**Hand-over after the visit to the foundry: robot arm for heavy castings**

The customer lifts raw castings off pallets, turns them over and sets them into machining fixtures. Today this is done with a hoist and two people. They want a floor-mounted six-axis robot arm, and would standardise on it across their plants. With the other enquiries we plan 150 arms a year.

They run the machines themselves, with their own fitters and no service contract.

**Work**
- Payload 500 kg, gripper included. They haven't settled how far the load's centre will lie from the tool face, so tell them what the wrist allows.
- Reach 2,704 mm, from the swing axis to the wrist centre.
- Swing at least 160° either way. Tilt the hand at least 105° either way, and turn a casting right over.
- Speed at least 65°/s on the three main axes, 90°/s on the next two and 140°/s at the tool.
- Repeatability ±0.1 mm.

**Place**
- The base, with its sockets, has 1,200 x 1,000 mm of floor.
- A fence stands behind the arm. Nothing at the rear may sweep beyond 1,550 mm from the swing axis.
- The shop crane lifts 3,500 kg, and the arm goes in as one piece.
- Indoors, with sand dust and oil mist.

**Interfaces**
- Tool face to ISO 9409-1-200-6-M16.
- Six 200 V servo drives in a separate cabinet, which is not part of this job.

**Upkeep and safety**
- ISO 10218-1 applies.
- After a fully loaded runaway into an end stop on any of the three main axes, the large parts must still be good. Their fitters want to be running again within a shift.
- Any motor must come off without taking the main joints apart.
- The axes' zero positions must survive a weekend without power, and routine upkeep.

# The design

**What 500 kg does at full stretch**

I set the shoulder 310 mm ahead of the swing axis and 975 above the floor. The lower arm is 1,080 long. The wrist centre lies 1,490 along the forearm and 230 above the elbow, which is 1,508 in a straight line. With the lower arm 55.2° forward, the reach is 310 + 1,080 sin 55.2° + 1,507.6 = 2,704 mm; at 55° it would be 2 mm short. The tool face lies another 300 out.

In a plain serial arm the shoulder would carry the payload on the whole stretch: 4,905 N x (0.885 + 1.805) m = 13.2 kN m. The elbow's motor and reducer, 123 kg together, would hang out there too. I drive the forearm through a parallelogram instead. Both motors sit at the shoulder. One tilts the lower arm, and the other turns a crank, which moves the forearm's rear lever through a link. The payload now loads the lower arm's axis with 4,905 x 0.885 = 4.3 kN m, and the crank takes the forearm's 4,905 x 1.805 = 8.9 kN m.

The price is a tie between the two axes. The link's lever is 550 mm when square, but only 550 x sin 28° = 258 at one end. The controller therefore keeps crank less shoulder between -54° and 61°, and the two axes can't reach their ends in every combination.

**Two kinds of balance**

Each shoulder axis has a 6 kW servo motor and a 203:1 cycloidal reducer: 38 x 203 x 0.85 = 6.56 kN m rated, 17.3 at peak. The reducers carry 7.0 and 17.5. Neither axis manages unaided.

The crank turns 145°, so I balance it with a weight, whose moment falls off with the slope as the forearm's does. A grey iron counterweight and three blocks sit on its tail. I estimate that 5.9 kN m remains at worst with 500 kg, and 4.2 the other way when empty.

The lower arm leans both ways from upright and needs about 10.4 kN m at full reach. The payload and half a tonne of upper arm give 1,000 x 9.81 x 0.885 = 8.7, and the arm itself and its fittings the rest. A second weight, 1 m from the shoulder, would have to be 6,500 / (9.81 x sin 55°) = 810 kg, which breaks the crane's limit. Two spring balancers between the elbow and lugs above the shoulder do it instead. Each holds two nested coil springs of 40.3 N/mm together, squeezed by 307 mm at full reach: 12.4 kN on a lever of 262 mm, so 6.5 kN m for the pair. The motor holds the other 3.9. The springs are wound opposite ways so that they can't interlock.

**Swing axis**

A hollow 37:1 reducer behind a 24/128 spur pair gives 197:1, so 6.4 kN m rated and 16.8 at peak. Gravity doesn't load this axis on a level floor. With about 7,400 kg m² at full reach, peak torque gives 2.3 rad/s², or 0.6 s to 75°/s. The reducer's main bearings carry the whole arm, and their tilting capacity has to be confirmed with the supplier. The hollow lets the harness rise through the axis.

**Three drives through one forearm**

Wrist motors in the hand would add 31 kg where it hurts most. I put them behind the elbow, where they help the balance, and lead them forward through three concentric shafts: a 60 mm tube, a 40 mm tube and a solid 20 mm bar. Roll and bend get 13 x 202.5 x 0.8 = 2.1 kN m rated, against 4,905 x 0.3 = 1.5 with the load's centre at the tool face. The flange gets 1.05 kN m, enough for a load 214 mm off its axis.

The inner shaft turns at 160 x 101 / 6 = 2,693 rpm. On needle bearings near its ends alone it would span 1,157 mm and whirl at about 1,820 rpm as a pinned bar. A bearing midway halves the span. Our tools can't cut its seat in the middle of a 1.4 m tube, so the 40 mm shaft is two tubes pressed onto a short sleeve that holds the bearing. I estimate the first whirl of the pair at 3,300 rpm or more, still to be tested. That bearing is shut in and is renewed with the shaft.

The bend housing's faces toward the wrist slope by 30°, so that the wrist's neck passes at 120° of tilt.

**Castings, gears and pins**

At 150 a year, sand casting suits the hollow structural pieces; welded ones would need many seams and would distort before boring. Base, turret, arms, crank, link, forearm and wrist are ductile iron, most of them cored, then milled, with the bearing seats ground. The turret's walls are mostly 17 mm and the lower arm's 14. The forearm tapers from 232 to 194 mm with a 10 mm wall. The payload stresses its root to 8.1 kN m / 371 cm³ = 22 MPa, so stiffness governs there. The lower arm hangs on one hub only, so its foot has a solid neck. I estimate 95 MPa there at full reach, to be checked with strain gauges.

Counterweight and blocks are cored to keep their walls to about 70 mm. The wrist's covers and the junction box are cast aluminium. The spur gears are 42CrMo4, hobbed after tempering and then nitrided, with no quench to move the flanks. The elbow and link run on preloaded taper rollers, because play there would show at the tool. Motors, reducers, bearings and mitre gears are bought.

**Hitting the end of travel**

A loaded runaway in swing brings about 6.3 kJ. Rubber would throw much of it back, so I use mild steel that folds and is replaced. The rotor and the swing gears add about 1.2 kJ, and a motor that still drives adds 16.8 kN m x 0.091 / 0.45 = 3.4, which makes 10.9. A tube of 60 x 4 mm, 95 long, would take only 110 kN x 66 mm = 7.3 kJ. One of 61 x 4.5 mm, 130 long, takes about 130 kN x 91 mm = 11.8 kJ. The base's ears then bend at about 130 kN x 47 mm / 43.5 cm³ = 140 MPa. A fixed block would cost the swing its own width, so the turret's dog pushes a sliding block, and the arm keeps ±175° with this tube. Six smaller cups stop the lower arm and the forearm.

**Cables, assembly and service**

Two sockets at the rear of the base feed the harness. It lies in a slack loop in the base, rises through the swing axis and branches to the motors; 1.7 m between its clamps take the twist. The wrist's trunks make free loops at shoulder and elbow, clamped at both ends. Lip seals keep dust out of the gear rooms.

The turret is built on its reducer and lowered onto the base. Lower arm, crank and link go in together, then the shoulder reducers and motors from the sides. The finished upper arm is pinned on, followed by counterweight, blocks and balancers. The shoulder motors come off sideways and the wrist motors rearward, with the arm propped. Each takes its brake along, and no prop keeps the empty forearm from rising with up to 4.2 kN m, so a steel bar first locks crank and lower arm to the turret. With the lower arm upright and the forearm level, it is screwed across the front of the shoulder, and a 20 mm pin enters each of the two; the crank's holds 4.2 kN m / 0.2 m = 21 kN. If a motor is dead, the load comes off first, and a chain hoist leads the axis there while the brake is let off with 24 V. For the crank the hoist must carry the counterweight, which would drop as the empty forearm rises; for the lower arm it holds the elbow. The bar is kept on the turret's side. Two lithium cells hold the encoders' turn counts, each behind its own diode, so one is changed while the other holds.

**Check against the brief**

- Payload: the drives' torque is enough on every axis with the load's centre at the tool face; the forearm's has the least margin, 5.9 of 6.56 kN m. The tilting capacity of the wrist's reducers is to be confirmed. The bend axis holds 500 kg continuously only to 2,100 / 4,905 = 0.43 m from the wrist centre, under 130 mm beyond the tool face, and less after the hand's own weight. Loads further out must be lighter.
- Reach: met, 2,704 mm, with the lower arm at 55.2°, still short of its stop at 56°.
- Swing and tilt: met, ±175° and ±120°. The long stop tube takes 5° of swing from the 20 to spare. The flange turns ±360°, so a casting goes right over.
- Speed: 75, 100 and 160°/s are within the motors' limits, at up to 2,540 of 3,000 rpm and 3,420 of 4,000. That is above their rated speeds, so full load at full speed is to be tested.
- Repeatability: to be tested.
- Floor: met, 1,025 x 850 mm with the sockets.
- Rear sweep: met, 1,383 mm at the tie rods' ends.
- Mass: met on an estimate of 2,900 kg. The pieces may add up to nearer 3,100, so the first arm is weighed.
- Dust and oil mist: to be tested. Open holes would draw dust into the balancers, so these are closed, and their rods pass through wipers. The rod changes the 5.5 litres of air inside by only 0.28, which loads it with about 10 N.
- Tool face and drives: met, with six M16 on a 200 mm circle, and six 200 V motors. Tools centre in the 125 H7 pilot or on the rim, which is turned to the standard's 250 mm; a wider one couldn't centre them.
- ISO 10218-1: to be tested and assessed.
- Runaway: missed for the lower arm if the motor still drives, and otherwise to be tested. The swing's tube takes 11.8 kJ, against 10.9 with a motor that still drives; that is only 8% more, on estimates, so a tube has to be crushed in a press before release. The lower arm's cup resists with 100 kN x 0.177 m = 17.7 kN m, against its motor's 17.3 and the 3.9 that the balancers leave at full reach, so the cup and its post on the turret must be stronger and the arm's foot rechecked. For the forearm it is missed in one region: with the lower arm more than 44° forward, a loaded runaway into the fold brings the counterweight against the balancers. The link's cup must catch it earlier, at the cost of some fold. Elsewhere the crank's tail and the link's bearings come to their limits and need inspection. That the tail stays good isn't shown: its stress under the cups' full force must be worked out before release, and the tail thickened if it yields. One screw holds each cup, and one the bar that carries the swing's tubes, but whether the fitters are running again within a shift has yet to be timed.
- Motor change: met for the three wrist motors, and for the shoulder's two with the locking bar. The swing motor lifts out upward from its bay, and this has to be tried with the arms in place.
- Zero positions: met. A weekend takes 0.2 mA x 64 h = 13 mAh from the cells, where even a half-length AA lithium cell stores about 1,000, and one is changed while the other is good. An encoder that is unplugged for a motor change loses its count, and its axis is zeroed again at its gauge holes.

**To do next**

1. Work out a stronger stop for the lower arm, with its post and the arm's foot, and an earlier catch for the link. The model that follows has neither, and isn't released without them. Before release, also crush a swing tube in a press, and work out the stress in the crank's tail under the cups' full force.
2. Have the reducers' tilting capacities confirmed, and test the first arm on the points above.

design.py (build123d, millimetres) builds the pieces and their assembly, and ends with product, the parts list, where each made piece names the folder of its shop programs. Its other words: bodies: what moves as one, the first standing still; joins: how the copies of a body hold; joints: a tree, each at 0 in the pose drawn; stops: copies that meet at the end of a range; loops: pins that close a linkage; couples: gears, screws, belts and cables; followers: pushed along until they touch; springs: their two ends; cables: drawn only; order: each copy with the way it comes from, and how far; show: about six seconds of the product at work; stands: false if it is held, hung or bolted down; mounted: what a wall, door or bench holds; yearly: how many are made in a year; spec: the ratings, loads, sizes and flows of such a product; drives: what moves each axis; tools: tool points with their payload; tolerances: datums, sizes and fits that matter, by piece. Part 1 of 5:

FILE: design.py
"""Six-axis robot arm for 500 kg and 2,704 mm reach, with a parallelogram, two spring balancers and a stepped counterweight."""

import math
from functools import cache
from types import SimpleNamespace as Sizes

from build123d import *


# ---------------------------------------------------------------- axes and pose
OFFSET, HEIGHT = 310, 975  # the shoulder, before the swing axis and above the floor
ARM_LENGTH = 1080
RISE, FOREARM_LENGTH, HAND = 230, 1490, 300  # elbow to roll axis, on to the wrist centre, on to the tool face
LEVER = (-550, 20)  # the link's pins, from the shoulder and from the elbow
LEAN, SLOPE = 29, 30  # the lower arm back from upright, the forearm above level
STOCK = 3  # machining allowance on castings
EDGE, CAST_EDGE = 0.4, 2  # where a hand meets them: the chamfer of a cut edge, and the cast round at the rim of a milled face

# ---------------------------------------------------------------- screws and keys
PITCH = {3: 0.5, 4: 0.7, 5: 0.8, 6: 1, 8: 1.25, 10: 1.5, 12: 1.75, 16: 2, 20: 2.5, 24: 3}
CLEAR = {3: 3.4, 4: 4.5, 5: 5.5, 6: 6.6, 8: 9, 10: 11, 12: 13.5, 16: 17.5, 20: 22, 24: 26}
HEAD = {3: 5.5, 4: 7, 5: 8.5, 6: 10, 8: 13, 10: 16, 12: 18, 16: 24, 20: 30}
SOCKET = {3: 2.5, 4: 3, 5: 4, 6: 5, 8: 6, 10: 8, 12: 10, 16: 14, 20: 17}
SINK = {5: 10, 6: 11, 8: 15, 10: 18, 12: 20, 16: 26, 20: 33}
KEYS = {6: Sizes(h=6, shaft=3.5, hub=2.8, length=20), 8: Sizes(h=7, shaft=4, hub=3.3, length=25), 10: Sizes(h=8, shaft=5, hub=3.3, length=32)}  # DIN 6885 A, by width
SLIP, SNUG, TIGHT = 0.03, 0.02, 0.08  # off a sliding shaft; onto one that carries a bearing or a keyed hub, or off a spigot that lines up two bearings; onto a pressed one
LIGHT = 0.012  # onto the turning seat of a ball bearing; its other ring slides into a seat that is SNUG larger, so that a C3 bearing keeps its clearance
FIRM = 0.04  # onto the large seats of the thin section bearings
SHIM = 1  # DIN 988, as drawn; at assembly each is picked in steps of 0.1 to suit the pieces that it lies between
# Cap screws are of class 12.9. Every thread is set with thread locker, which also seals plugs and through holes;
# press fits, glued bearing rings and the roll shaft's front get retaining compound, and the flat joints of grease rooms and boxes a liquid gasket
# The gear rooms hold semi-fluid gear grease, NLGI 00, behind lip seals. Those of the elbow and the wrist tilt, and run a third full;
# that of axis 1 stands upright with its gears at the top, and is filled to the mark of its dipstick


def circle(d, count, start=None, at=(0, 0)):
    """Places on a bolt circle; they straddle the first axis unless a start angle is given."""
    first = 180 / count if start is None else start
    return [polar(d / 2, first + 360 * k / count, at) for k in range(count)]


def polar(radius, angle, at=(0, 0)):
    return at[0] + radius * math.cos(math.radians(angle)), at[1] + radius * math.sin(math.radians(angle))


def corners(u, v, at=(0, 0)):
    return [(at[0] + a * u, at[1] + b * v) for a in (-1, 1) for b in (-1, 1)]


def screws(size, length, spots):
    return Sizes(size=size, length=length, spots=spots)


# ---------------------------------------------------------------- bought units
MAIN_MOTOR = Sizes(side=190, flange=22, length=240, notch=36, cap=(112, 92), cap_length=32, pilot=114.3, pilot_length=4, shaft=35, shaft_length=79, key=10, key_at=56,
                   screws=screws(12, 40, circle(200, 4)), plugs={"Main power plug": (5, 155), "Signal plug": (-50, 155)})
WRIST_MOTOR = Sizes(side=130, flange=12, length=175, notch=24, cap=(84, 70), cap_length=20, pilot=110, pilot_length=4, shaft=24, shaft_length=50, key=8, key_at=32,
                    screws=screws(8, 25, circle(145, 4)), plugs={"Power plug": (-18, 100), "Signal plug": (24, 100)})
MAIN_PLUG = Sizes(thread=40, pitch=1.5, socket=16, d=50, length=66)
POWER_PLUG = Sizes(thread=28, pitch=1, socket=16, d=38, length=52)
SIGNAL_PLUG = Sizes(thread=16, pitch=1, socket=16, d=24, length=44)
PLUGS = {"Main power plug": MAIN_PLUG, "Power plug": POWER_PLUG, "Signal plug": SIGNAL_PLUG}
SWING_UNIT = Sizes(ratio=37, foot=296, top=450, output=400, case=480, flange=560, seat=345, flange_top=385, hollow=132, input_top=470, input_bore=106, input_flange=200, pilot=140,
                   case_screws=screws(16, 65, circle(520, 16)), output_screws=screws(16, 70, circle(330, 16)), wheel_screws=screws(8, 35, circle(172, 6)))
SHOULDER_UNIT = Sizes(ratio=203, face=150, output=315, body=356, body_from=190, seat=252, flange=410, back=290, input=64, head_seat=255, pilot=320, recess=7,
                      case_screws=screws(12, 65, circle(386, 16)), output_screws=screws(16, 130, circle(250, 12)), o_ring=(340, 4))
ROLL_UNIT = Sizes(ratio=81, pilot=230, pilot_length=18, case=316, length=60, output=200, face=69, input=80, socket=10,
                  case_screws=screws(12, 60, circle(280, 12)), output_screws=screws(12, 90, circle(160, 12)))
BEND_UNIT = Sizes(ratio=81, face=96, output=170, body=204, seat=150, flange=250, back=196, input=56, tail=15,
                  case_screws=screws(10, 40, circle(226, 12)), output_screws=screws(12, 100, circle(140, 10)), head_seat=178)
HAND_UNIT = Sizes(ratio=101, pilot=170, pilot_length=5, case=266, length=28, body=200, body_length=50, output=150, face=62, input=40,
                  case_screws=screws(10, 35, [polar(118, a + b) for a in (0, 90, 180, 270) for b in (30, 60)]), output_screws=screws(12, 45, circle(100, 8)), dowel=(50, 0))
HUB_BEARING, FORK_BEARING = (150, 190, 20), (100, 125, 13)  # bore, outside, width
ROLL_BEARING, WHEEL_BEARING, NECK_BEARING, STEADY_BEARING = (80, 125, 22), (60, 95, 18), (65, 100, 18), (40, 90, 23)
FLOAT = 1.5  # the room beside a ring that is free to move in its seat
NOSE_BEARING, CROSS_BEARING, NEEDLE_BEARING = (20, 47, 14), (20, 42, 12), (20, 26, 20)
ELBOW_BEARING, LINK_BEARING = (70, 125, 26.25), (50, 90, 21.75)
TUBE_SEAL, ELBOW_SEAL, LINK_SEAL = (100, 120, 12), (90, 125, 10), (70, 90, 10)
ROLL_SEAL, MIDDLE_SEAL, WHEEL_SEAL = (80, 100, 10), (55, 72, 8), (60, 80, 8)  # before, between and behind the elbow's two wheels, all on their hubs: the keyways and shafts lie outside the gear room
NECK_SEAL, FORK_SEAL = (40, 90, 10), (100, 120, 10)  # close the wrist's gear rooms toward the forearm and at the far side of axis 5
EYE_BUSH, ROD_BUSH, THRUST_BEARING = (40, 44, 26), (50, 55, 30), (20, 35, 4)
BUSH_FLANGE = Sizes(d=53, thick=2, seat=62)
ELBOW_SHIM = (70, 90, SHIM)  # preloads the taper rollers
CONE_INSET = 0.08  # the small face of a taper bearing's cone lies this share of its width inside the cup
MITRE_SHIM, NECK_SHIM, INPUT_SHIM = (20, 28, SHIM), (65, 85, SHIM), (40, 50, SHIM)  # one behind each mitre gear sets its mounting distance
SLEEVE_SHIM = (80, 100, SHIM)  # takes up the neck bearing's end play, so that the roll reducer seats on the wrist
SMALL_MITRE = Sizes(module=3, teeth=20, face=13, front=24, back=35, step=(34, 50), hub=27, end=51, bore=20, key=6, stop=None)  # heights from the cone's apex
BIG_MITRE = Sizes(module=3, teeth=30, face=17, front=39, back=52, step=(74, 57), hub=65, end=100, bore=40, key=10,
                  stop=(36, SMALL_MITRE.end + SHIM + THRUST_BEARING[2]))  # the bend shaft is pressed home on this step in the bore
NIPPLE = Sizes(thread=10, pitch=1, length=5.5, flats=11)
DOWEL, WEIGHT_DOWEL = (10, 30), (16, 40)
SLOT_PLAY = 1  # either way along the slot that takes a dowel where another dowel, or a pilot, already centres the piece
GAUGE = Sizes(d=8, depth=10)  # a pair of reamed holes across each joint takes the two pins of a gauge at the axis's zero
PLUG = Sizes(thread=16, pitch=1.5, length=12, collar=21, boss=30)
DIPSTICK = Sizes(at=(-176, -124), flats=22, cap=20, rod=5, mark=485, tip=475)  # breathes; 27 litres stand at its mark, halfway up the teeth of axis 1
GLAND = Sizes(thread=32, pitch=1.5, length=14, flats=36, height=31, hexagon=7.4, bore=21, nut=4)
ENTRY = Sizes(size=(147, 58), thick=17, holes=(65, 16), screw=(5, 25))  # a split cable entry frame, on the holes of a size 24B connector

# ---------------------------------------------------------------- base and turret, from the floor
BASE = Sizes(side=850, corner=22, plate=52, pad=235, pad_top=61, relief=2, drum=832, band=(252, 276), top=302, wall=17, deck=24, boss=430, boss_from=256, rib=16, rib_from=205,
             anchors=corners(375, 290) + corners(290, 375), anchor=24, dowels=[(330, 330), (-330, -330)], dowel=20, eyes=corners(380, 380), eye=24, jacks=[(378, y) for y in (-238, 238)], jack=16, gauge=(0, 289))
PAN = Sizes(d=792, thick=2, seat=12, boss=44, screws=screws(6, 12, circle(766, 6)))  # carries the harness's slack
BASE_BOX = Sizes(back=-555, front=-342, half=235, top=315, wall=12, rear_wall=25, window=(236, 230), window_at=(0, 170), ear=45, inner=-436, way=(112, 105),
                 ear_outline=[(-555, 305), (-555, 342), (-480, 342), (-480, 376, 8), (-411, 424, 14), (-381, 412, 14), (-337, 268), (-337, 250), (-425, 250), (-480, 305)],
                 sill=(-478, -384), sill_from=284, sill_top=318, track=165, corner=[(-450, 100), (-402, 100), (-402, 223, 12), (-450, 223)], corner_top=272, niche=(64, (-368, 56), 8))
# Stop of axis 1: a dog under the turret's bumper pushes a block along a bar between the base's ears, onto a mild steel tube, over 1 degree past 175 either way.
# A runaway with 500 kg at full reach and 75 degrees a second brings 6.3 kJ, and 10.9 with the rotor, the gears and a motor that still drives.
# The tube folds at about 130 kN, takes 11.8 kJ in 91 mm, and is then renewed
STOP = Sizes(at=(-431, 362), bar=50, bar_play=0.2, bar_in_ear=24, lead=2, play=0.5, length=90, width=42, top=402,
             finger=(-492, -436), finger_from=436, finger_top=458, dog=(420, 478), dog_from=440, dog_to=462, screw=(12, 100))
STOP_TUBE = Sizes(d=61, wall=4.5, length=130, collar=8, nose=(58, 15))  # its collar centres it on the bar, and its thinner nose starts the first fold
PANEL = Sizes(size=(284, 290), thick=6, screws=screws(6, 16, corners(131, 131, BASE_BOX.window_at) + [(y, BASE_BOX.window_at[1]) for y in (-131, 131)]),
              board_at=(0, 240), earth=(-108, 150))
SOCKETS = {"Power": Sizes(at=(0, 146), flange=(165, 90), cutout=(120, 82), holes=(74, 35), height=39, screw=(6, 12)),  # heavy connectors of sizes 48B and 24B
           "Signal": Sizes(at=(0, 77), flange=(140, 43), cutout=(112, 36), holes=(65, 16), height=29, screw=(4, 10))}
SOCKET_FLANGE, SOCKET_INSERT = 6, 22
HATCH = Sizes(size=(164, 94), window=(130, 72), screws=screws(6, 12, corners(74, 30, PANEL.board_at)))  # the cells are changed without touching the harness
BOARD = Sizes(size=(120, 64), corner=3, thick=1.6, plug=(0, -24), holes=corners(54, 26), standoff=10,
              cells=[(-26, 20, 0), (26, 0, 180)], pegs=[(2.75, 6), (49.25, -6)], peg=2.64)
CABLE_TUBE = Sizes(d=100, body=102, bore=86, seat=30, top=546)
TUBE_GUARD = Sizes(d=156, bore=78, thick=20, mouth=6, washer=(6.4, 18, 1.6), screws=screws(6, 30, circle(124, 3)))  # keeps the twisting cables off the tube's steel edge
LANES = (-30, -10, 10, 30)  # across the tube: the cables of axis 3, axis 1, the wrist and axis 2
HARNESS = {"Power": Sizes(row=11, sizes=(15, 15, 18, 15), lead=11), "Signal": Sizes(row=-11, sizes=(8, 8, 10, 8), lead=7)}
TUBE_CLAMP = Sizes(d=154, thick=14, screws=screws(6, 25, circle(138, 4)))  # turns with the turret, so that the cables twist below it
SWING_RING = Sizes(foot=312, hub_from=315, neck=706, flange=836, flange_from=406, top=438, wall=20, pilot=680, drain=(-362, 362), gauge=(0, 362), screws=screws(16, 40, circle(776, 16)))
SWING_GEARS = Sizes(module=3, pinion=24, wheel=128, width=29, bearing=108, hub=60, window=70, windows=circle(280, 6, 0))
SWING_MOTOR_AT = polar(SWING_GEARS.module * (SWING_GEARS.pinion + SWING_GEARS.wheel) / 2, SWING_GEARS.bearing)
TURRET = Sizes(flange=850, flange_top=480, room=660, room_top=512, deck=536, motor_pad=548, spigot=5, wall=17, cheek=315, slot=183, radius=223, recess=416, pad_top=232, bay_corner=25, bay_rim=735,
               rows=[(480, 390, (430, 215)), (745, 374, (540, 300)), (875, 300, (540, 280))],  # height, radius of the rear, front corner
               outline=[(-420, 466), (383, 466, 14), (492, 655, 300), (533, 800, 400), (533, 975), (310, 975), (96, 1052), (-65, 875, 300), (-150, 765, 200), (-330, 690, 150), (-420, 560)],
               slot_outline=[(600, 768), (430, 768), (370, 742), (180, 742), (180, 570), (-500, 570), (-500, 1400), (600, 1400)],
               room_outline=[(-400, 536), (402, 536), (475, 662), (503, 749), (430, 749), (370, 724), (160, 724), (130, 760), (70, 900), (-50, 862), (-138, 746), (-324, 666), (-400, 550)],
               pocket=[(-25, 850), (-25, 880), (80, 995), (300, 995), (510, 900), (510, 790), (488, 715), (100, 715)], bulge=[(110, 765), (165, 765), (165, 850), (400, 850), (400, 718), (110, 718)],
               rib=[((338, 245, 466), 52), ((497, 283, 790), 30)], taper=(262, 440, 770),  # the corner's round; half width, from and to of the chin
               hood=((116, 808), (76, 64), 374), passage=[(88, 170), (130, 170), (130, 316), (155, 328), (155, 364), (88, 364, 10)], tab=(188, 96),
               mark=(228, 50, 32), eyes=[(OFFSET - 80, y) for y in (-215, 215)], eye=20,  # the zero pads' reach, height and width
               block=((40, 86), (160, 182), 225), block_hole=(160, 203), plate=((12, 22), (148, 193), (250, 300)),  # on the far cheek's top pad
               pad_outline=[(-148, 150), (148, 150), (148, 208, 6), (106, 232, 6), (-104, 232, 6), (-148, 208, 6)])
RING_DOWEL = (388, 0)
# Stop of axis 2: two lugs on the lower arm's hub meet mild steel cups on a post of the turret, about 1 degree past either end of the range.
# A runaway with 500 kg brings 1.2 kJ, and 1.9 with the motor's rotor; a cup folds at about 100 kN, takes this in 6 degrees, and is then renewed
ARM_STOP = Sizes(leans=(-51, 56), radius=177, y=65, post=80, thick=32, post_top=820, lug=[(0, -150), (0, -192), (39, -167), (85, -116), (57, -100)])  # the lug from its face, at the stop
STOP_CUP = Sizes(d=30, wall=4, length=55, floor=8, screw=(10, 25))
CLAMP = Sizes(size=(58, 30), height=30, cables={"Power": 15, "Signal": -15}, screw=(8, 45))  # a twin clamp for the wrist's trunks, with their places across it
CLAMP_SEATS = {"turret": ("-x", 180, (128, 726)), "foot": ("-x", -66, (128, 420)), "fork": ("+x", 24, (0, 850)), "lever": ("-z", -112, (-185, 0))}  # one at each end of the shoulder's loop and the elbow's
# Stops of axis 3, on the same cups: the crank's cheeks come down on two at the turret's rear wall, and each eye of the link meets one on the lower arm
CRANK_STOP = Sizes(seat=570, spots=[(-345, y) for y in (-66, 66)], pad=(56, 40))
LINK_STOP = Sizes(seat=-135, height=540, pitch=100, pad=(40, 152), strut=[(-56, 450), (160, 450), (145, 630), (-56, 630)])
FORK_PAD = Sizes(size=(200, 158), at=(122, 617), y=400)
LEDGE = Sizes(y=430, outline=[(-110, 476), (190, 476, 6), (155, 539, 6), (-47, 539), (-47, 578, 6), (-110, 578, 6)])
BUMPER = Sizes(half=115, outline=[(370, 480), (489, 480, 8), (482, 660, 8), (440, 660)], hollow=[(380, 540), (410, 500, 10), (470, 500, 10), (465, 642, 10), (380, 642)])
LUG = Sizes(at=(14, 286), radius=46, cast=234, face=232, bore=50)  # from the shoulder
# For changing a shoulder motor, with the lower arm upright and the forearm level: screwed across the slot's front, the bar holds crank and lower arm by a pin each.
# Otherwise it is parked on the turret's near ledge, with the same screws
LOCK = Sizes(length=428, height=50, thick=40, nose=(100, 176, 54), pin=(20, 80), pins=128, hole=(21, 45), ends=(199, 14), parked=(22, 507), screws=screws(12, 60, [(-80, 0), (80, 0)]))
MOTOR_PLATE = Sizes(rim=410, rim_top=312, d=362, top=335, pad=204, step=(260, 341), face=350, hollow=300, plugs=[polar(145, 90), polar(145, 205)])

# ---------------------------------------------------------------- lower arm, crank, counterweight and link, from the shoulder
ARM = Sizes(wall=14, edge=12, rows=[(66, -62, 198, 160), (420, -60, 170, 160), (735, -68, 143, 160), (940, -76, 104, 184), (1062, -79, 97, 184)],  # height, rear, front, half width
            hub=430, hub_from=85, hub_to=178, hub_hole=120, saddle=406, near_saddle=500, near_from=100, fork=135, boss=176, boss_face=200,
            crotch=935, scoop=(140, 770), scoop_angle=40, window=(76, 96), window_at=(52, 0), mark=60, brow=[(50, 1060), (103, 1060), (103, 1096, 30), (62, 1140)],
            floor=22, groove=(171, 201, 153), gusset=(54, 165), relief=98, near_relief=130, relief_outline=[(72, 120), (72, 182), (-40, 325), (-110, 462), (-110, 120)],  # the closed foot follows the crank at its highest
            neck=[(88, 0), (88, 350, 200), (150, 560), (200, 560), (200, 0)], blend=[(-170, 126), (-61, 207, 90), (-59, 360), (0, 360), (0, 126)],  # solid from the hub up, and running out into the far wall
            inlet=(44, 160), inlet_at=(121, 630), strut=18, gauge=(150, 0))
CRANK = Sizes(disc=424, disc_to=-112, drum=350, ring=390, ring_y=(-20, 45), step=(370, -32), gauge=(-150, 0), room=318, hole=100, shoulder=162, shoulder_to=90, half=88, gap=45,
              outline=[(0, 0, 150), (-330, 330, -235), (-900, 92, 16), (-985, 92, 16), (-985, 56, 16), (-770, 24, -16), (-550, 20, 80), (-300, -480, -390)],
              seat=40, tail=(-1000, -815), screws=screws(20, 85, [(x, y) for x in (-870, -915, -960) for y in (-62, 62)]), dowels=[(-850, 0), (-965, 0)],
              blunt=[(-280, 43), (-170, 95), (-170, 300), (-280, 300)], pocket=[(-360, -30), (-200, -62, 15), (-200, 100), (-360, 100)],
              slot=[(-350, -200), (-350, 10, 30), (-170, 95), (-170, 300), (-1000, 300), (-1000, 150), (-790, 40, 30), (-790, -200)])
WEIGHT = Sizes(half=335, wing=100, floor=110, face=-1150, wall=34, boss=(8, 150),
               outline=[(-714, 234, 14), (-1146, 234, 8), (-1146, 98, 8), (-916, -38, 14), (-714, 72, 14)],
               scallop=(176, (-682, 272), 44), notch=[(-1100, 204), (-1100, 260), (-1160, 260), (-1160, 226)], eyes=[(-930, y) for y in (-285, 285)], eye=16,  # the scallop's diameter, a point of its axis and its slope
               core=20, wing_core=[(-764, 182, 12), (-1150, 182), (-1150, 126), (-1098, 126), (-916, 16, 12), (-764, 100, 12)], floor_core=[(-1084, 84, 5), (-916, 14, 12), (-750, 84, 5)],
               window=(120, 14), window_at=(0, 66), recess=(136, 90), recess_at=(0, 36), ledge=-1055,
               seat=(420, 116), seat_at=(0, 162), rods=screws(20, 560, corners(90, 28, (0, 162))), dowels=[(y, 162) for y in (-176, 176)], engaged=32, washer=(21, 37, 3))
BLOCK = Sizes(count=3, pitch=166, outline=[(-4, 228, 14), (-88, 228, 14), (-88, -32, 7), (-73, -32, 7), (-4, 92, 14)], eye=12, eye_at=(-70, 0),
              hub=(420, 196), hub_at=(0, 122), floor=44, slots=(-134, -44, 44, 134), slot=(28, 140), pocket=(76, 120), pockets=[(y, 138) for y in (-248, 248)],
              window=(14, 56), window_at=154, ledge=8)
LINK = Sizes(half=32, eye=130, eye_half=42, shoulder=8, rows=[(0, -55, 45), (-ARM_LENGTH / 2, -79, 33), (-ARM_LENGTH, -55, 45)],  # along, rear, front
             rim=24, panel=5, panel_from=150)  # each side is sunk between two rims
LINK_CAP = Sizes(d=146, thick=14, seat=89, boss=150, gap=0.5, stud=16, stud_length=40, pin_end=62, floor=63, collar=62, spanner=8, screws=screws(8, 20, circle(112, 6)))
LINK_SPACER = Sizes(d=58, bore=50.4, collar=77, collar_width=10)  # its collar keeps it in line in the link's eye until the pin is in

# ---------------------------------------------------------------- balancers, from the elbow toward the lug
BALANCER = Sizes(y=270, tube=159, wall=6, bore=147.4, tube_from=105, tube_to=660, collar=176, collar_from=650, end=690, thread=156, pitch=2, boss=68, boss_from=645,
                 eye=100, eye_width=64, shank=78, nut=22, nut_flats=65, stud=24, stud_length=90, stud_in_eye=30, rod=530, piston=28, pilot=10, ring=(126, 18), washer=(54, 10),
                 float=0.3, vent=5, vents=102, sleeve=(70, 145), screw=(20, 60))
OUTER_SPRING = Sizes(outer=142, wire=17, coils=15, free=665)  # wound right-hand
INNER_SPRING = Sizes(outer=97, wire=11.5, coils=23, free=665)  # wound left-hand, so that the two can't interlock
ROD_WIPER = (50, 60, 10)
ROD_BUSH_AT = BALANCER.end - ROD_WIPER[2] - ROD_BUSH[2]
ELBOW_PIN = Sizes(body=90, flange=160, flange_length=20, collar=56, screws=screws(10, 30, circle(126, 6)))

# ---------------------------------------------------------------- elbow housing and forearm, along the roll axis from above the elbow
HOUSING = Sizes(motors=-90, plate=15, boss=124, face=112, drum=304, drum_from=60, rear_drum=244, rear_from=12, room=216, wheel_room=(220, 86), floor=24, seat=-4, side_room=96, tunnel=70, nose=88, lug=(61, 120), pad=73, seal=120,
                lug_outline=[(106, -110), (78, -220, 60), (78, -308, 76), (-78, -308, 76), (-78, -200, 24), (-160, -200), (-160, -98), (-86, -72, 40), (20, -60)],
                lever_outline=[(-120, -205), (-120, -86), (-285, -74, 30), (-300, -82, 10), (-432, -90, 60), (-545, -138, 40), (-560, -280, 20), (-500, -280, 40), (-340, -262, 80), (-225, -200, 40)],
                lever_plan=[(-110, 61), (-110, 120), (-300, 112), (-470, 88), (-640, 88), (-640, 45), (-440, 45), (-300, 61)], tip=150, lever_pad=((-262, -160), (104, 96)),
                screws=screws(12, 35, circle(272, 12)), dowel=(0, -136), plug=(52, -24), plug_face=206, stub=(40, (86, -50), 194), tab=((40, 26), (82, -84), 138), stud=(30, (20, -188), 50))
WRIST_GEARS = Sizes(module=2.5, pinion=32, wheel=80, width=16, bend_at=30, roll_at=66, hub=46, hub_from=8, set_screw=28)  # the roll pinion fits between the wheels, so that it passes one at a time
MOTOR_PITCH = WRIST_GEARS.module * (WRIST_GEARS.pinion + WRIST_GEARS.wheel) / 2
BOX = Sizes(x=(-110, 10), half=250, height=130, wall=6, lid=2, draft=1, glands=[-140, -52, 0, 52, 140], gland_z=100, feet=[(x, y) for x in (-70, -25) for y in (-140, 140)],
            lid_spots=[(x, y) for x in (-101, 1) for y in (-225, -82, 82, 225)], strip_at=(-47, 0), strip_screws=330, earth=(-82, 70))
FOREARM = Sizes(flange=316, flange_to=139, root=232, tip=194, tip_at=1020, collar=320, collar_from=1085, face=1125, wall=10, spigot=8, web_to=146,
                pads=(368, 590), pad=(36, 84), pad_top=126, gauge=(1104, 0))
ROLL_SHAFT, BEND_SHAFT = Sizes(d=60, wall=8, key=10, play=SLIP), Sizes(d=40, wall=7.5, key=10, play=SLIP)
# The bend shaft is two tubes, pressed home on a sleeve that holds a needle bearing: no drill or grinder reaches the middle of a whole one
REAR_SHAFT = Sizes(**vars(BEND_SHAFT))
SPLICE = Sizes(at=715, d=39.8, collar=40, spigot=33, press=0.06, length=50, lead=(0.3, 1), bore=26.5, stop=(23, 6), socket=53, pilot=32.5, mouth=1)  # the steady bearing passes over it
HAND_SHAFT = Sizes(d=20, wall=0, key=6, play=0.005)  # h5 under the needles; only the land of its mitre gear has a press size
NEEDLE_SEATS = (25.98, 25.976, 25.98, 25.985)  # N6, for 0.02 to 0.06 of play; the big mitre gear's press closes the front one by 0.01
# A needle bearing this deep in each end of the bend shaft, and the one in its sleeve midway between them, keep the hand shaft from whirling;
# a ball bearing at the rear of the wrist's neck steadies both shafts
STEADY_DEPTH = 150

# ---------------------------------------------------------------- wrist, from its centre
WRIST = Sizes(flange=276, back=-300, flange_to=-250, neck=124, neck_from=-186, neck_near=-75, near=-100, far=95, head=190, head_to=-72, room=102, relief=108, shoulder=96, plug=65, gauges=((-282, 0), (0, 64)))
BEND = Sizes(front=190, pad=2, half=130, near=-135, inner=104, far=128, boss=310, boss_face=-172, skirt=-78, skirt_from=-66, eye=(165, 95), far_radius=105, nose=82, second=130, front_wall=30, hole=110, plug=(163, -40),
             far_half=107, bevel=60, collar=(118, 87), seal_boss=(140, 98), recess=[(120, -96), (164, -96, 8), (164, 20, 8), (120, 20)], recess_floor=114, gauges=((0, 116), (172, 40)))
BEND_COVER = Sizes(flange=294, flange_length=16, d=262, length=50, wall=7, screws=screws(5, 20, circle(278, 6)))
HAND_GEARS = Sizes(module=2.5, teeth=32, width=18, at=130, end=152, washer=(23, 4))
IDLER_AT = (BEND.second / 2, math.sqrt((HAND_GEARS.module * HAND_GEARS.teeth) ** 2 - (BEND.second / 2) ** 2))
CARTRIDGE = Sizes(nose=70, start=SMALL_MITRE.end + SHIM, end=125, screws=screws(6, 35, circle(84, 6)))
GEAR_COVER = Sizes(height=44, wall=6, flange=10, spot_face=2, rooms=[(0, 0, 66), (BEND.second, 0, 52), (*IDLER_AT, 48)],
                   screws=screws(6, 20, [(-82, 0), (-40, -72), (65, -78), (152, -66), (168, 56), (124, 92), (22, 99), (-42, 72)]), plug=(66, -30), plug_seat=24, boss=14)
TOOL = Sizes(d=250, rim=25, hub=240, skirt_from=32, step=(146, 1), pilot=125, pilot_depth=10, circle=200, thread=16, dowel=12, mark=(8, 68, 8))  # ISO 9409-1-200-6-M16, centred by the 125 H7 bore or the 250 h8 rim


# ================================================================ features
CUTS = []  # the machined features of the pieces, in the order in which they are cut
WAYS = {"x": ((1, 0, 0), (0, 1, 0)), "y": ((0, 1, 0), (1, 0, 0)), "z": ((0, 0, 1), (1, 0, 0))}
SIDES = ((-1, "-y"), (1, "+y"))


def sign(way):
    return -1 if way[0] == "-" else 1


def point(way, level, spot=(0, 0)):
    """A place at a level along an axis; spot gives the two other coordinates in the order x, y, z."""
    place = list(spot)
    place.insert("xyz".index(way[-1]), level)
    return Vector(*place)


def frame(way, level, spot=(0, 0), turn=0):
    """A frame at that place whose z points the given way, such as "-y"."""
    normal, across = WAYS[way[-1]]
    return Location(Plane(point(way, level, spot), across, Vector(normal) * sign(way))) * Rot(0, 0, turn)


def drawing(axis, level):
    """The plane on which outlines across an axis are drawn."""
    return {"x": Plane.YZ.offset(level), "y": Plane.XZ.offset(-level), "z": Plane.XY.offset(level)}[axis]


def outline(points):
    """A polygon of (u, v) or (u, v, corner radius)."""
    with BuildSketch(mode=Mode.PRIVATE) as sketch:
        with BuildLine():
            Polyline(*[p[:2] for p in points], close=True)
        make_face()
        for p in points:
            if len(p) > 2:
                fillet(sketch.vertices().sort_by_distance((*p[:2], 0))[0], p[2])
    return sketch.sketch


def belt(rounds):
    """The outline of a belt led anticlockwise round circles (u, v, radius); a negative radius presses it in."""
    runs = []
    for a, b in zip(rounds, rounds[1:] + rounds[:1]):
        heading = math.degrees(math.atan2(b[1] - a[1], b[0] - a[0]) - math.acos((a[2] - b[2]) / math.dist(a[:2], b[:2])))
        runs.append((heading, polar(a[2], heading, a), polar(b[2], heading, b)))
    with BuildSketch(mode=Mode.PRIVATE) as sketch:
        with BuildLine():
            for wheel, before, after in zip(rounds, runs[-1:] + runs, runs):
                wrap = (after[0] - before[0]) % 360 - (360 if wheel[2] < 0 else 0)
                ThreePointArc(before[2], polar(wheel[2], before[0] + wrap / 2, wheel), after[1])
                Line(after[1], after[2])
        make_face()
    return sketch.sketch


def oblong(size, at=(0, 0), corner=5):
    with BuildSketch(mode=Mode.PRIVATE) as sketch:
        with Locations(at):
            RectangleRounded(*size, corner)
    return sketch.sketch


def disc(d, at=(0, 0)):
    with BuildSketch(mode=Mode.PRIVATE) as sketch:
        with Locations(at):
            Circle(d / 2)
    return sketch.sketch


def span(a, b):
    return abs(b - a), (a + b) / 2


def prism(axis, sketch, start, end, edge=0, both=True, draft=0):
    """A sketch extruded from one level to another; edge rounds the far end, or both ends."""
    with BuildPart(mode=Mode.PRIVATE) as body:
        way = Vector(WAYS[axis][0]) * math.copysign(1, end - start)
        face = (drawing(axis, start) * sketch).face()
        extrude(face if face.normal_at().dot(way) > 0 else -face, abs(end - start), taper=draft)
        if edge:
            ends = body.faces().filter_by(lambda f: f.geom_type == GeomType.PLANE and abs(f.normal_at().dot(way)) > 0.999).sort_by(Axis((0, 0, 0), way))
            fillet(ends[-1].edges() + (ends[0].edges() if both else []), edge)
    return body.part


def rod(axis, d, start, end, at=(0, 0), edge=0, both=True, draft=0):
    return prism(axis, disc(d, at), start, end, edge, both, draft)


def revolved(axis, points, at=(0, 0)):
    """A profile of (radius, level) or (radius, level, corner radius), revolved about an axis."""
    with BuildPart(mode=Mode.PRIVATE) as body:
        revolve(Plane.XZ * outline(points), Axis.Z)
    return body.part.moved(frame("+" + axis, 0, at))


def lofted(axis, sections, ruled=True):
    with BuildPart(mode=Mode.PRIVATE) as body:
        loft([(drawing(axis, level) * sketch).face() for level, sketch in sections], ruled=ruled)
    return body.part


def both_sides(shape):
    return [shape, shape.mirror(Plane.XZ)]


def cut(*shapes):
    add(list(shapes), mode=Mode.SUBTRACT)


def sink(way, level, spots, profile):
    """Takes a profile of (radius, depth) out at each spot."""
    tool = revolved("z", [(0, -profile[0][1]), *[(r, -depth) for r, depth in profile], (0, -profile[-1][1])])
    cut(*[tool.moved(frame(way, level, spot)) for spot in spots])


def faced(way, level):
    """The faces that look this way at this level are milled flat."""
    CUTS.append(Sizes(kind="faced", way=way, level=level))


def bored(way, level, d, depth, at=(0, 0), through=False, lead=1, fit="H7", above=0):
    """A seat with a lead-in: H7, N7 for a bearing that is pressed in, G6 for one that slides in, "pilot" with play for what a mill scatters where no second bearing shares the axis, or None; above clears whatever stands over its mouth."""
    name = f"D{d:g} {fit or ''}".strip()
    d += {"N7": -SNUG, "G6": SNUG, "pilot": 0.1 if d < 125 else 0.2}.get(fit, 0)
    CUTS.append(Sizes(kind="bored", name=name, way=way, level=level, d=d, depth=depth, at=at, through=through, lead=lead, fit=fit, above=above))
    sink(way, level, [at], ([(d / 2 + lead, 0), (d / 2, lead)] if lead else [(d / 2, -above)]) + [(d / 2, depth + 0.5 * through)])


def spigot(way, level, d, bore, length, fit):
    """A pilot ring that stands on a milled face."""
    CUTS.append(Sizes(kind="spigot", way=way, level=level, d=d + fit, bore=bore, length=length))
    r = (d + fit) / 2
    add(revolved("z", [(bore / 2, 0), (r, 0), (r, length - 1), (r - 1, length), (bore / 2, length)]).moved(frame(way, level)))


def rimmed(d, thick):
    """A disc on the xy plane whose rim is milled."""
    CUTS.append(Sizes(kind="rim", way="+z", level=thick, d=d, depth=thick))
    add(rod("z", d, 0, thick))


def edged(face):
    """The rim of a top face is chamfered all round."""
    CUTS.append(Sizes(kind="edged", way="+z", level=face.center().Z))
    chamfer(face.outer_wire().edges(), EDGE)


def hole_mouth(d, countersink):
    return [(countersink / 2, 0), (d / 2, (countersink - d) / 2)] if countersink else [(d / 2, 0)]


def drilled(way, level, spots, d, depth, through=True, counterbore=None, countersink=None, ream=False, pointed=False, broken=False):
    wide = counterbore[0] if counterbore else d
    countersink = wide + 2 * EDGE if broken else countersink
    CUTS.append(Sizes(kind="drilled", way=way, level=level, spots=spots, d=d, depth=depth, through=through, counterbore=counterbore, countersink=countersink, ream=ream, pointed=pointed))
    seat = [(wide / 2, counterbore[1]), (d / 2, counterbore[1])] if counterbore else []
    sink(way, level, spots, hole_mouth(wide, countersink) + seat + [(d / 2, depth)] + [(0.1, depth + 0.3 * d)] * pointed)


def cleared(way, level, row, depth, sunk=0, broken=False):
    """Clearance holes for a row of screws, whose heads are sunk so deep."""
    drilled(way, level, row.spots, CLEAR[row.size], depth, counterbore=(SINK[row.size], sunk) if sunk else None, broken=broken)


def core_hole(size, pitch):
    return round(size - pitch + 0.01, 1)


def tapped(way, level, spots, size, depth, pitch=None, through=False, broken=False):
    """Threads, drawn at their major diameter; a blind one is drilled three pitches deeper."""
    pitch, countersink = pitch or PITCH[size], size + 2 * EDGE if broken else None
    CUTS.append(Sizes(kind="tapped", way=way, level=level, spots=spots, size=size, depth=depth, pitch=pitch, through=through, countersink=countersink))
    core = core_hole(size, pitch) / 2
    sink(way, level, spots, hole_mouth(size, countersink) + [(size / 2, depth)] + ([] if through else [(core, depth), (core, depth + 3 * pitch)]))


def threads_for(way, level, row, grip):
    """Threads for a row of screws that hold so thick a part."""
    tapped(way, level, row.spots, row.size, math.ceil(row.length - grip + 2 * PITCH[row.size]))


def dowelled(way, level, spots, dowel, spare=0):
    """Reamed holes for half of each dowel."""
    drilled(way, level, spots, dowel[0], dowel[1] / 2 + spare, through=False, ream=True)


def slotted(way, level, spot, dowel, spare=0):
    """A milled slot for half of a dowel that only stops turning; it lies along the first of the spot's coordinates."""
    width, depth = dowel[0] + 2 * SNUG, dowel[1] / 2 + spare
    CUTS.append(Sizes(kind="slot", way=way, level=level, at=spot, width=width, play=SLOT_PLAY, depth=depth))
    with BuildSketch(mode=Mode.PRIVATE) as slot:
        with Locations(spot):
            SlotCenterToCenter(2 * SLOT_PLAY, width)
    cut(prism(way[-1], slot.sketch, level, level - sign(way) * depth))


def gauge_hole(way, level, spot):
    drilled(way, level, [spot], GAUGE.d, GAUGE.depth, through=False, ream=True)


def clamp_thread(name):
    way, level, at = CLAMP_SEATS[name]
    threads_for(way, level, screws(*CLAMP.screw, [at]), CLAMP.height)


def stepped(start, steps):
    """(radius, level) along steps of (diameter, end)."""
    points = []
    for d, end in steps:
        points += [(d / 2, start), (d / 2, end)]
        start = end
    return points


def turned(start, outside, inside=(), edge=0.5):
    """A turned body along z: steps of (diameter, end) outside and inside, its outer corners chamfered."""
    ring = stepped(start, outside) + stepped(start, inside or [(0, outside[-1][1])])[::-1]
    profile = []
    for a, b, c in zip(ring[-1:] + ring, ring, ring[1:] + ring[:1]):
        before, after = Vector(b) - Vector(a), Vector(c) - Vector(b)
        if b[0] and before.cross(after).Z > 0:
            size = min(edge, before.length / 2.5, after.length / 2.5)
            profile += [tuple(Vector(b) - before.normalized() * size)[:2], tuple(Vector(b) + after.normalized() * size)[:2]]
        else:
            profile.append(b)
    contoured(profile)


def contoured(profile):
    """A turned body along z, from (radius, level) up its outside and down its inside."""
    CUTS.append(Sizes(kind="turned", profile=profile))
    add(revolved("z", profile))


def key_seat(d, key, level):
    """The seat of a parallel key, on the +x side of a shaft along z."""
    CUTS.append(Sizes(kind="key seat", d=d, width=key, length=KEYS[key].length, depth=KEYS[key].shaft, level=level))
    with BuildSketch(mode=Mode.PRIVATE) as slot:
        with Locations((0, level)):
            SlotOverall(KEYS[key].length, key, rotation=90)
    cut(prism("x", slot.sketch, d / 2 - KEYS[key].shaft, d / 2 + 1))


def keyway(d, key, start, end):
    """The keyway on the +x side of a bore along z."""
    reach = d / 2 + KEYS[key].hub
    CUTS.append(Sizes(kind="keyway", width=key, reach=reach, start=start, end=end))
    cut(prism("z", outline([(0, -key / 2), (reach, -key / 2), (reach, key / 2), (0, key / 2)]), start, end))


def flank(module, teeth, radius, backlash):
    """Half the angle that an involute tooth of 20 degrees spans at a radius."""
    pitch = module * teeth / 2
    base = pitch * math.cos(math.radians(20))
    roll = lambda r: math.tan(math.acos(min(base / r, 1))) - math.acos(min(base / r, 1))
    return math.degrees((math.pi * module / 2 - backlash) / (2 * pitch) + roll(pitch) - roll(radius))


def tip_diameter(module, teeth):
    return module * (teeth + 2)


def hobbed(module, teeth, start, end, backlash=0.15):
    """Cuts the gaps between involute teeth; one tooth stands on +x."""
    # The teeth are finish-hobbed in tempered steel and then gas nitrided, with no quench, so that they keep grade 7: there is no gear grinder
    CUTS.append(Sizes(kind="hobbed", module=module, teeth=teeth, start=start, end=end, backlash=backlash))
    pitch = module * teeth / 2
    root, tip = pitch - 1.25 * module, pitch + module + 0.2
    radii = [pitch - 0.9 * module, pitch, tip]
    up, down = ([polar(r, side * flank(module, teeth, r, backlash)) for r in radii] for side in (-1, 1))
    foot = flank(module, teeth, radii[0], backlash) + math.degrees(0.2 * module / root)
    with BuildLine(mode=Mode.PRIVATE) as tooth:
        ThreePointArc(*up)
        Line(up[-1], down[-1])
        ThreePointArc(*down)
        Polyline(down[0], polar(root, foot), polar(root, 360 / teeth - foot), polar(radii[0], 360 / teeth - flank(module, teeth, radii[0], backlash)))
    rim = Wire([edge.rotate(Axis.Z, 360 * k / teeth) for k in range(teeth) for edge in tooth.edges()])
    cut(Solid.extrude(Face(Wire.make_circle(tip + 1), [rim]).moved(Pos(0, 0, start)), (0, 0, end - start)))


# ================================================================ base and turret
SHOULDER_AT = (OFFSET, HEIGHT)


def base_casting():
    b, box, r = BASE, BASE_BOX, BASE.drum / 2
    low, high = b.band
    with BuildPart() as base:
        add(prism("z", oblong((b.side, b.side), corner=b.corner), 0, b.plate))
        add([prism("z", oblong((b.pad, b.pad), at, b.corner), 0, b.pad_top, edge=4, both=False) for at in corners(*[(b.side - b.pad) / 2] * 2)])
        add(revolved("z", [(0, 20), (r + 2, 20), (r, low), (r - 1.5, low + 1), (r - 1.5, high), (r - 3, high + 1), (r - 3, b.top, 8), (0, b.top)]))
        add(prism("y", outline([(box.back, b.relief), (box.front, b.relief), (box.front, box.sill_from + 4), (box.sill[1], box.sill_from + 4), (box.sill[1], box.top), (box.back, box.top)]), -box.half, box.half))
        with BuildPart(mode=Mode.PRIVATE) as room:
            add(prism("x", oblong((2 * (box.half - box.wall), box.top - b.relief - 2 * box.wall), (0, (box.top + b.relief) / 2), 12), box.back + box.rear_wall, box.inner))
            add(both_sides(prism("z", outline(box.corner), 2 * box.wall + b.relief, box.corner_top)))
            cut(rod("z", b.drum + 6, 0, box.top))
        cut(room.part, prism("x", oblong(box.window, box.window_at, 20), box.back - 1, box.back + box.rear_wall + 5))
        add(both_sides(prism("y", outline(box.ear_outline), EAR_INSIDE, box.half)))
        sill = lambda top, half: prism("y", outline([(box.sill[0], box.sill_from), (box.sill[1], box.sill_from), (box.sill[1], top), (box.sill[0], top)]), -half, half)
        add([sill(box.top, EAR_INSIDE), sill(box.sill_top, box.track)])  # ties the ears, and its track keeps the stop block upright
        with BuildPart(mode=Mode.PRIVATE) as niche:
            add(rod("y", box.niche[0], box.half - box.niche[2], box.half, box.niche[1]))
            cut(prism("z", oblong((b.side, b.side)), 0, b.pad_top), rod("z", b.drum + 6, 0, b.top))
        cut(*both_sides(niche.part))
        cut(revolved("z", [(0, -1), (r - b.wall + 2, -1), (r - b.wall - 1, b.top - b.deck, 15), (b.boss / 2 + 15, b.top - b.deck), (b.boss / 2, b.boss_from), (0, b.boss_from)]))
        rib = prism("y", outline([(b.boss / 2 - 10, b.boss_from + 2), (r - 10, b.rib_from), (r - 10, b.top - 10), (b.boss / 2 - 10, b.top - 10)]), -b.rib / 2, b.rib / 2)
        add([rib.rotate(Axis.Z, 30 + 60 * k) for k in range(6)])  # ribs under the deck
        cut(prism("x", oblong(box.way, (0, span(*[s.at[1] for s in SOCKETS.values()])[1]), 12), box.inner - 10, -r + 60))  # the harness's way into the drum
        add([rod("z", PAN.boss, PAN.seat, b.plate - 10, at) for at in PAN.screws.spots])
        cut(rod("z", CABLE_TUBE.bore + 2, b.boss_from - 1, b.top + 1))
        inner = b.side - 2 * b.pad
        cut(*[prism("z", oblong(size), -1, b.relief) for size in ((2 * b.side, inner), (inner, 2 * b.side))])  # it stands on its four corners
        fillet(base.faces().sort_by(Axis.X)[0].outer_wire().edges(), CAST_EDGE)
    return base.part


ENTRY_SCREWS = screws(*ENTRY.screw, [spot for s in SOCKETS.values() for spot in corners(*ENTRY.holes, s.at)])
EAR_INSIDE = BASE_BOX.half - BASE_BOX.ear
EAR_REAR = BASE_BOX.ear_outline[2][0]
BAR_SCREW = screws(*STOP.screw, [(EAR_INSIDE + BASE_BOX.ear / 2, STOP.at[1])])  # goes through the far ear and the bar, and takes the block's drag


def make_base():  # seats and holes
    b, unit = BASE, SWING_UNIT
    with BuildPart() as base:
        add(base_casting())
        faced("-z", 0)
        cleared("-z", b.boss_from, unit.output_screws, b.top - b.boss_from, sunk=2)
        bored("+z", b.top, unit.output, b.top - unit.foot, fit="pilot")
        bored("+z", unit.foot, CABLE_TUBE.d, CABLE_TUBE.seat, lead=0.5)
        drilled("+z", b.pad_top, b.anchors, CLEAR[b.anchor] - 1, b.pad_top, broken=True)  # eight M24 floor bolts
        drilled("+z", b.pad_top, b.dowels, b.dowel, b.pad_top, ream=True, broken=True)
        faced("-x", BASE_BOX.back)
        threads_for("-x", BASE_BOX.back, PANEL.screws, PANEL.thick)
        threads_for("-x", BASE_BOX.inner, ENTRY_SCREWS, ENTRY.thick)
        threads_for("-z", b.boss_from, TUBE_GUARD.screws, TUBE_GUARD.thick)
        threads_for("-z", PAN.seat, PAN.screws, PAN.thick)
        tapped("+z", b.pad_top, b.eyes, b.eye, 1.5 * b.eye + 2, broken=True)  # four eye bolts lift the whole robot
        tapped("+z", b.pad_top, b.jacks, b.jack, b.pad_top, through=True, broken=True)  # for jacking it off its dowels
        faced("+z", BASE_BOX.sill_top)
        cleared("-x", EAR_REAR, BAR_SCREW, STOP.at[0] - EAR_REAR)
        threads_for("-x", STOP.at[0] + STOP.bar / 2 - 2, BAR_SCREW, STOP.at[0] + STOP.bar / 2 - 2 - EAR_REAR)
        drilled("+y", BASE_BOX.half, [STOP.at], STOP.bar, BASE_BOX.ear)
        drilled("+y", -EAR_INSIDE, [STOP.at], STOP.bar, STOP.bar_in_ear + 1, through=False, pointed=True)
        gauge_hole("+y", b.drum / 2 - 3, b.gauge)
    return base.part


def flared(tip, neck, root):
    """The section of the stop's finger or dog: narrow from its tip to its neck, and as wide as the block at its root."""
    side = [(STOP.width / 2, tip, 3), (STOP.width / 2, neck, 10), (STOP.length / 2, root), (STOP.length / 2, root + math.copysign(8, root - tip))]
    return outline(side + [(-y, *rest) for y, *rest in side[::-1]])


STOP_FOOT = BASE_BOX.sill_top + STOP.play


def stop_block_casting():
    rear, front = BASE_BOX.sill
    with BuildPart() as block:
        add(prism("y", outline([(rear, STOP_FOOT), (front, STOP_FOOT), (front, STOP.top, 20), (STOP.finger[0], STOP.top), (STOP.finger[0], STOP.top - 20, 20)]), -STOP.length / 2, STOP.length / 2))
        add(prism("x", flared(STOP.finger_top, STOP.finger_from, STOP.top), *STOP.finger))
    return block.part

def make_stop_block():
    with BuildPart() as block:
        add(stop_block_casting())
        faced("-z", STOP_FOOT)
        for side, way in SIDES:
            bored(way, side * STOP.length / 2, STOP.bar + STOP.play, STOP.length / 2, STOP.at, through=True, lead=0, fit=None)
    return block.part


def swing_ring_casting():
    g, r = SWING_RING, SWING_RING.neck / 2
    with BuildPart() as ring:
        add(revolved("z", [(SWING_UNIT.case / 2 - 10, g.hub_from), (r - 40, g.hub_from), (r - 36, g.foot), (r - 1, g.foot, 3), (r + 1, g.flange_from, 8), (g.flange / 2 - 1, g.flange_from, 4), (g.flange / 2, g.top - 7), (g.flange / 2 - 6, g.top),
                           (r - g.wall - 3, g.top), (r - g.wall - 5, SWING_UNIT.seat - 4, 10), (SWING_UNIT.flange / 2 + 10, SWING_UNIT.seat - 4), (SWING_UNIT.flange / 2 + 6, SWING_UNIT.seat), (SWING_UNIT.case / 2 - 10, SWING_UNIT.seat)]))
        add(rod("x", PLUG.boss, g.drain[0], 10 - r, (0, g.drain[1])))
    return ring.part


def make_swing_ring():  # seats and holes
    g, unit = SWING_RING, SWING_UNIT
    with BuildPart() as ring:
        add(swing_ring_casting())
        faced("+z", g.top)
        faced("+z", unit.seat)
        bored("+z", g.top, g.pilot, TURRET.spigot + 1)
        bored("+z", unit.seat, unit.case, unit.seat - g.hub_from, through=True, fit="pilot")
        tapped("-x", g.drain[0], [(0, g.drain[1])], PLUG.thread, g.wall + 16, PLUG.pitch, through=True)
        tapped("+z", unit.seat, unit.case_screws.spots, unit.case_screws.size, unit.seat - g.hub_from, through=True)
        dowelled("+z", g.top, [RING_DOWEL], DOWEL)
        gauge_hole("+y", g.neck / 2 + 1, g.gauge)
        cleared("-z", g.flange_from, g.screws, g.top - g.flange_from, sunk=g.screws.size + 1, broken=True)
    return ring.part


def turret_plan(radius, corner):
    """Round at the rear, and running forward along tangents to two corners."""
    return belt([(0, 0, radius), (corner[0], -corner[1], 8), (corner[0], corner[1], 8)])


def turret_casting():
    t = TURRET
    (foot, foot_radius), (head, head_radius) = t.rib
    chin = [t.taper[:2], (t.cheek, t.taper[2]), (t.cheek, 1300)]
    hood_at, hood, hood_y = t.hood
    bay = MAIN_MOTOR.side + 56
    with BuildPart() as turret:
        add(lofted("z", [(z, turret_plan(radius, corner)) for z, radius, corner in t.rows]))
        add(prism("y", outline(t.outline), -500, 500), mode=Mode.INTERSECT)
        with BuildPart(mode=Mode.PRIVATE) as cheeks:
            add(prism("y", outline(t.outline), -t.cheek, t.cheek))
            add(prism("z", belt([(0, 0, t.rows[1][1] - 6), (700, -400, 8), (700, 400, 8)]), 0, 1300), mode=Mode.INTERSECT)
            add(prism("x", outline([(side * y, z) for side in (1, -1) for y, z in chin[::side]]), -600, 600), mode=Mode.INTERSECT)
            cut(prism("z", outline([(-500, -500), (250, -500), (250, 500), (-500, 500)]), 0, t.rows[1][0]))
            add(rod("y", 2 * t.radius - 0.4, -t.cheek, t.cheek, SHOULDER_AT))
        add(cheeks.part)
        add(both_sides(lofted("z", [(foot[2] - 2, disc(2 * foot_radius, foot[:2])), (head[2], disc(2 * head_radius, head[:2]))])))
        add(prism("y", outline([(x + OFFSET, z + HEIGHT, *r) for x, z, *r in t.pad_outline]), -t.cheek + 2, t.cheek - 2))
        add(prism("y", belt([(OFFSET + LUG.at[0], HEIGHT + LUG.at[1], LUG.radius), (OFFSET - 45, HEIGHT + 215, 8), (OFFSET + 70, HEIGHT + 215, 8)]), -LUG.cast, LUG.cast))
        add(rod("z", t.flange, SWING_RING.top, t.flange_top + 1, edge=5))
        add(prism("y", outline(BUMPER.outline), -BUMPER.half, BUMPER.half))
        with BuildPart(mode=Mode.PRIVATE) as dog:
            add(prism("x", flared(STOP.dog_from, STOP.dog_to, t.flange_top), *STOP.dog))
            add(prism("y", outline([(STOP.dog[0], STOP.dog_from), (STOP.dog[1], STOP.dog_from, 6), (STOP.dog[1], t.deck), (STOP.dog[0], t.deck)]), -STOP.length, STOP.length), mode=Mode.INTERSECT)
        add(dog.part)
        add(prism("y", oblong(FORK_PAD.size, FORK_PAD.at, 8), -FORK_PAD.y, FORK_PAD.y))
        add(prism("y", outline(LEDGE.outline), -LEDGE.y, LEDGE.y, edge=CAST_EDGE))
        add(prism("y", oblong(hood, hood_at, 8), -hood_y, hood_y))
        add(prism("y", oblong((48, 26), (OFFSET + t.tab[0], HEIGHT + t.tab[1])), -t.slot - 36, t.slot + 36))  # zero marks
        add(prism("y", oblong((40, t.mark[1]), (OFFSET + t.mark[0] - 20, HEIGHT)), -t.slot - t.mark[2], t.slot + t.mark[2]))
        for size, (x, z), ends in ((*t.block[:2], (t.slot, t.block[2])), t.plate):
            add(prism("y", oblong(size, (OFFSET + x, HEIGHT + z), 4), *ends))
        add(prism("z", oblong((bay + 2 * t.wall,) * 2, SWING_MOTOR_AT, t.bay_corner + t.wall), t.flange_top, t.bay_rim))  # the wall swells round the corner of the swing motor's bay
        inside = lofted("z", [(z, turret_plan(radius - t.wall, (corner[0], corner[1] - t.wall))) for z, radius, corner in t.rows])
        with BuildPart(mode=Mode.PRIVATE) as room:
            add(inside)
            add(prism("y", outline(t.room_outline), -500, 500), mode=Mode.INTERSECT)
            cut(rod("y", 2 * t.radius + 20, -500, 500, SHOULDER_AT))
        cut(room.part, prism("y", outline(t.slot_outline), -t.slot, t.slot), prism("y", outline(BUMPER.hollow), t.wall - BUMPER.half, BUMPER.half - t.wall),
            prism("y", oblong([side - 2 * t.wall for side in FORK_PAD.size], FORK_PAD.at, 10), t.wall - FORK_PAD.y, FORK_PAD.y - t.wall))
        cut(revolved("z", [(0, SWING_RING.top - 1), (t.room / 2, SWING_RING.top - 1), (t.room / 2, t.flange_top - 10), (t.room / 2 + 36, t.flange_top + 5), (t.room / 2 + 36, t.room_top, 15), (0, t.room_top)]))
        with BuildPart(mode=Mode.PRIVATE) as pocket:  # the cheeks are hollow below the bearings, out to an even wall where the body bulges
            add(inside)
            add(prism("y", outline(t.bulge), t.slot + 2 * t.wall, 500), mode=Mode.INTERSECT)
            add(prism("y", outline(t.pocket), t.slot + t.wall, t.cheek - t.wall - 6))
            cut(rod("y", 2 * t.radius + 10, -500, 500, SHOULDER_AT))
        cut(*both_sides(pocket.part))
        cut(prism("z", oblong((bay, bay), SWING_MOTOR_AT, t.bay_corner), t.deck + 2, 1400),  # the swing motor's bay, beside which the wall ends in a flat rim
            prism("y", oblong((bay, 600), (SWING_MOTOR_AT[0], t.bay_rim + 300), t.bay_corner), SWING_MOTOR_AT[1], 500))
        add([prism("z", oblong((MAIN_MOTOR.side + 4,) * 2, SWING_MOTOR_AT, 20), t.deck - 5, t.motor_pad), rod("z", TUBE_SEAL[1] + 36, t.deck - 5, t.motor_pad)])
        add([rod("z", 40, t.deck - 5, t.motor_pad, DIPSTICK.at), *[prism("z", oblong(CRANK_STOP.pad, at), t.deck - 5, CRANK_STOP.seat) for at in CRANK_STOP.spots]])
        add(prism("z", oblong((ARM_STOP.post, ARM_STOP.thick), (OFFSET, ARM_STOP.y), 1), t.deck - 5, ARM_STOP.post_top))  # stands on the deck, and is propped by the slot's floor
        _, seat, at = CLAMP_SEATS["turret"]
        add(prism("x", oblong(CLAMP.size, at), seat, seat + 34))  # the seat of the trunks' clamp
        cut(*both_sides(prism("z", outline(t.passage), hood_at[1] - 22, hood_at[1] + 22)))  # the shoulder motors' cables
    return turret.part


def shifted(row, at):
    return screws(row.size, row.length, [(u + at[0], v + at[1]) for u, v in row.spots])


CUP_SEATS = ("-x", OFFSET - ARM_STOP.post / 2), ("+x", OFFSET + ARM_STOP.post / 2)
CUP_SCREW = screws(*STOP_CUP.screw, [(ARM_STOP.y, HEIGHT - ARM_STOP.radius)])
CRANK_CUP_SCREWS = screws(*STOP_CUP.screw, CRANK_STOP.spots)
LINK_CUP_SCREWS = screws(*STOP_CUP.screw, [(0, LINK_STOP.height + side * LINK_STOP.pitch / 2) for side in (-1, 1)])
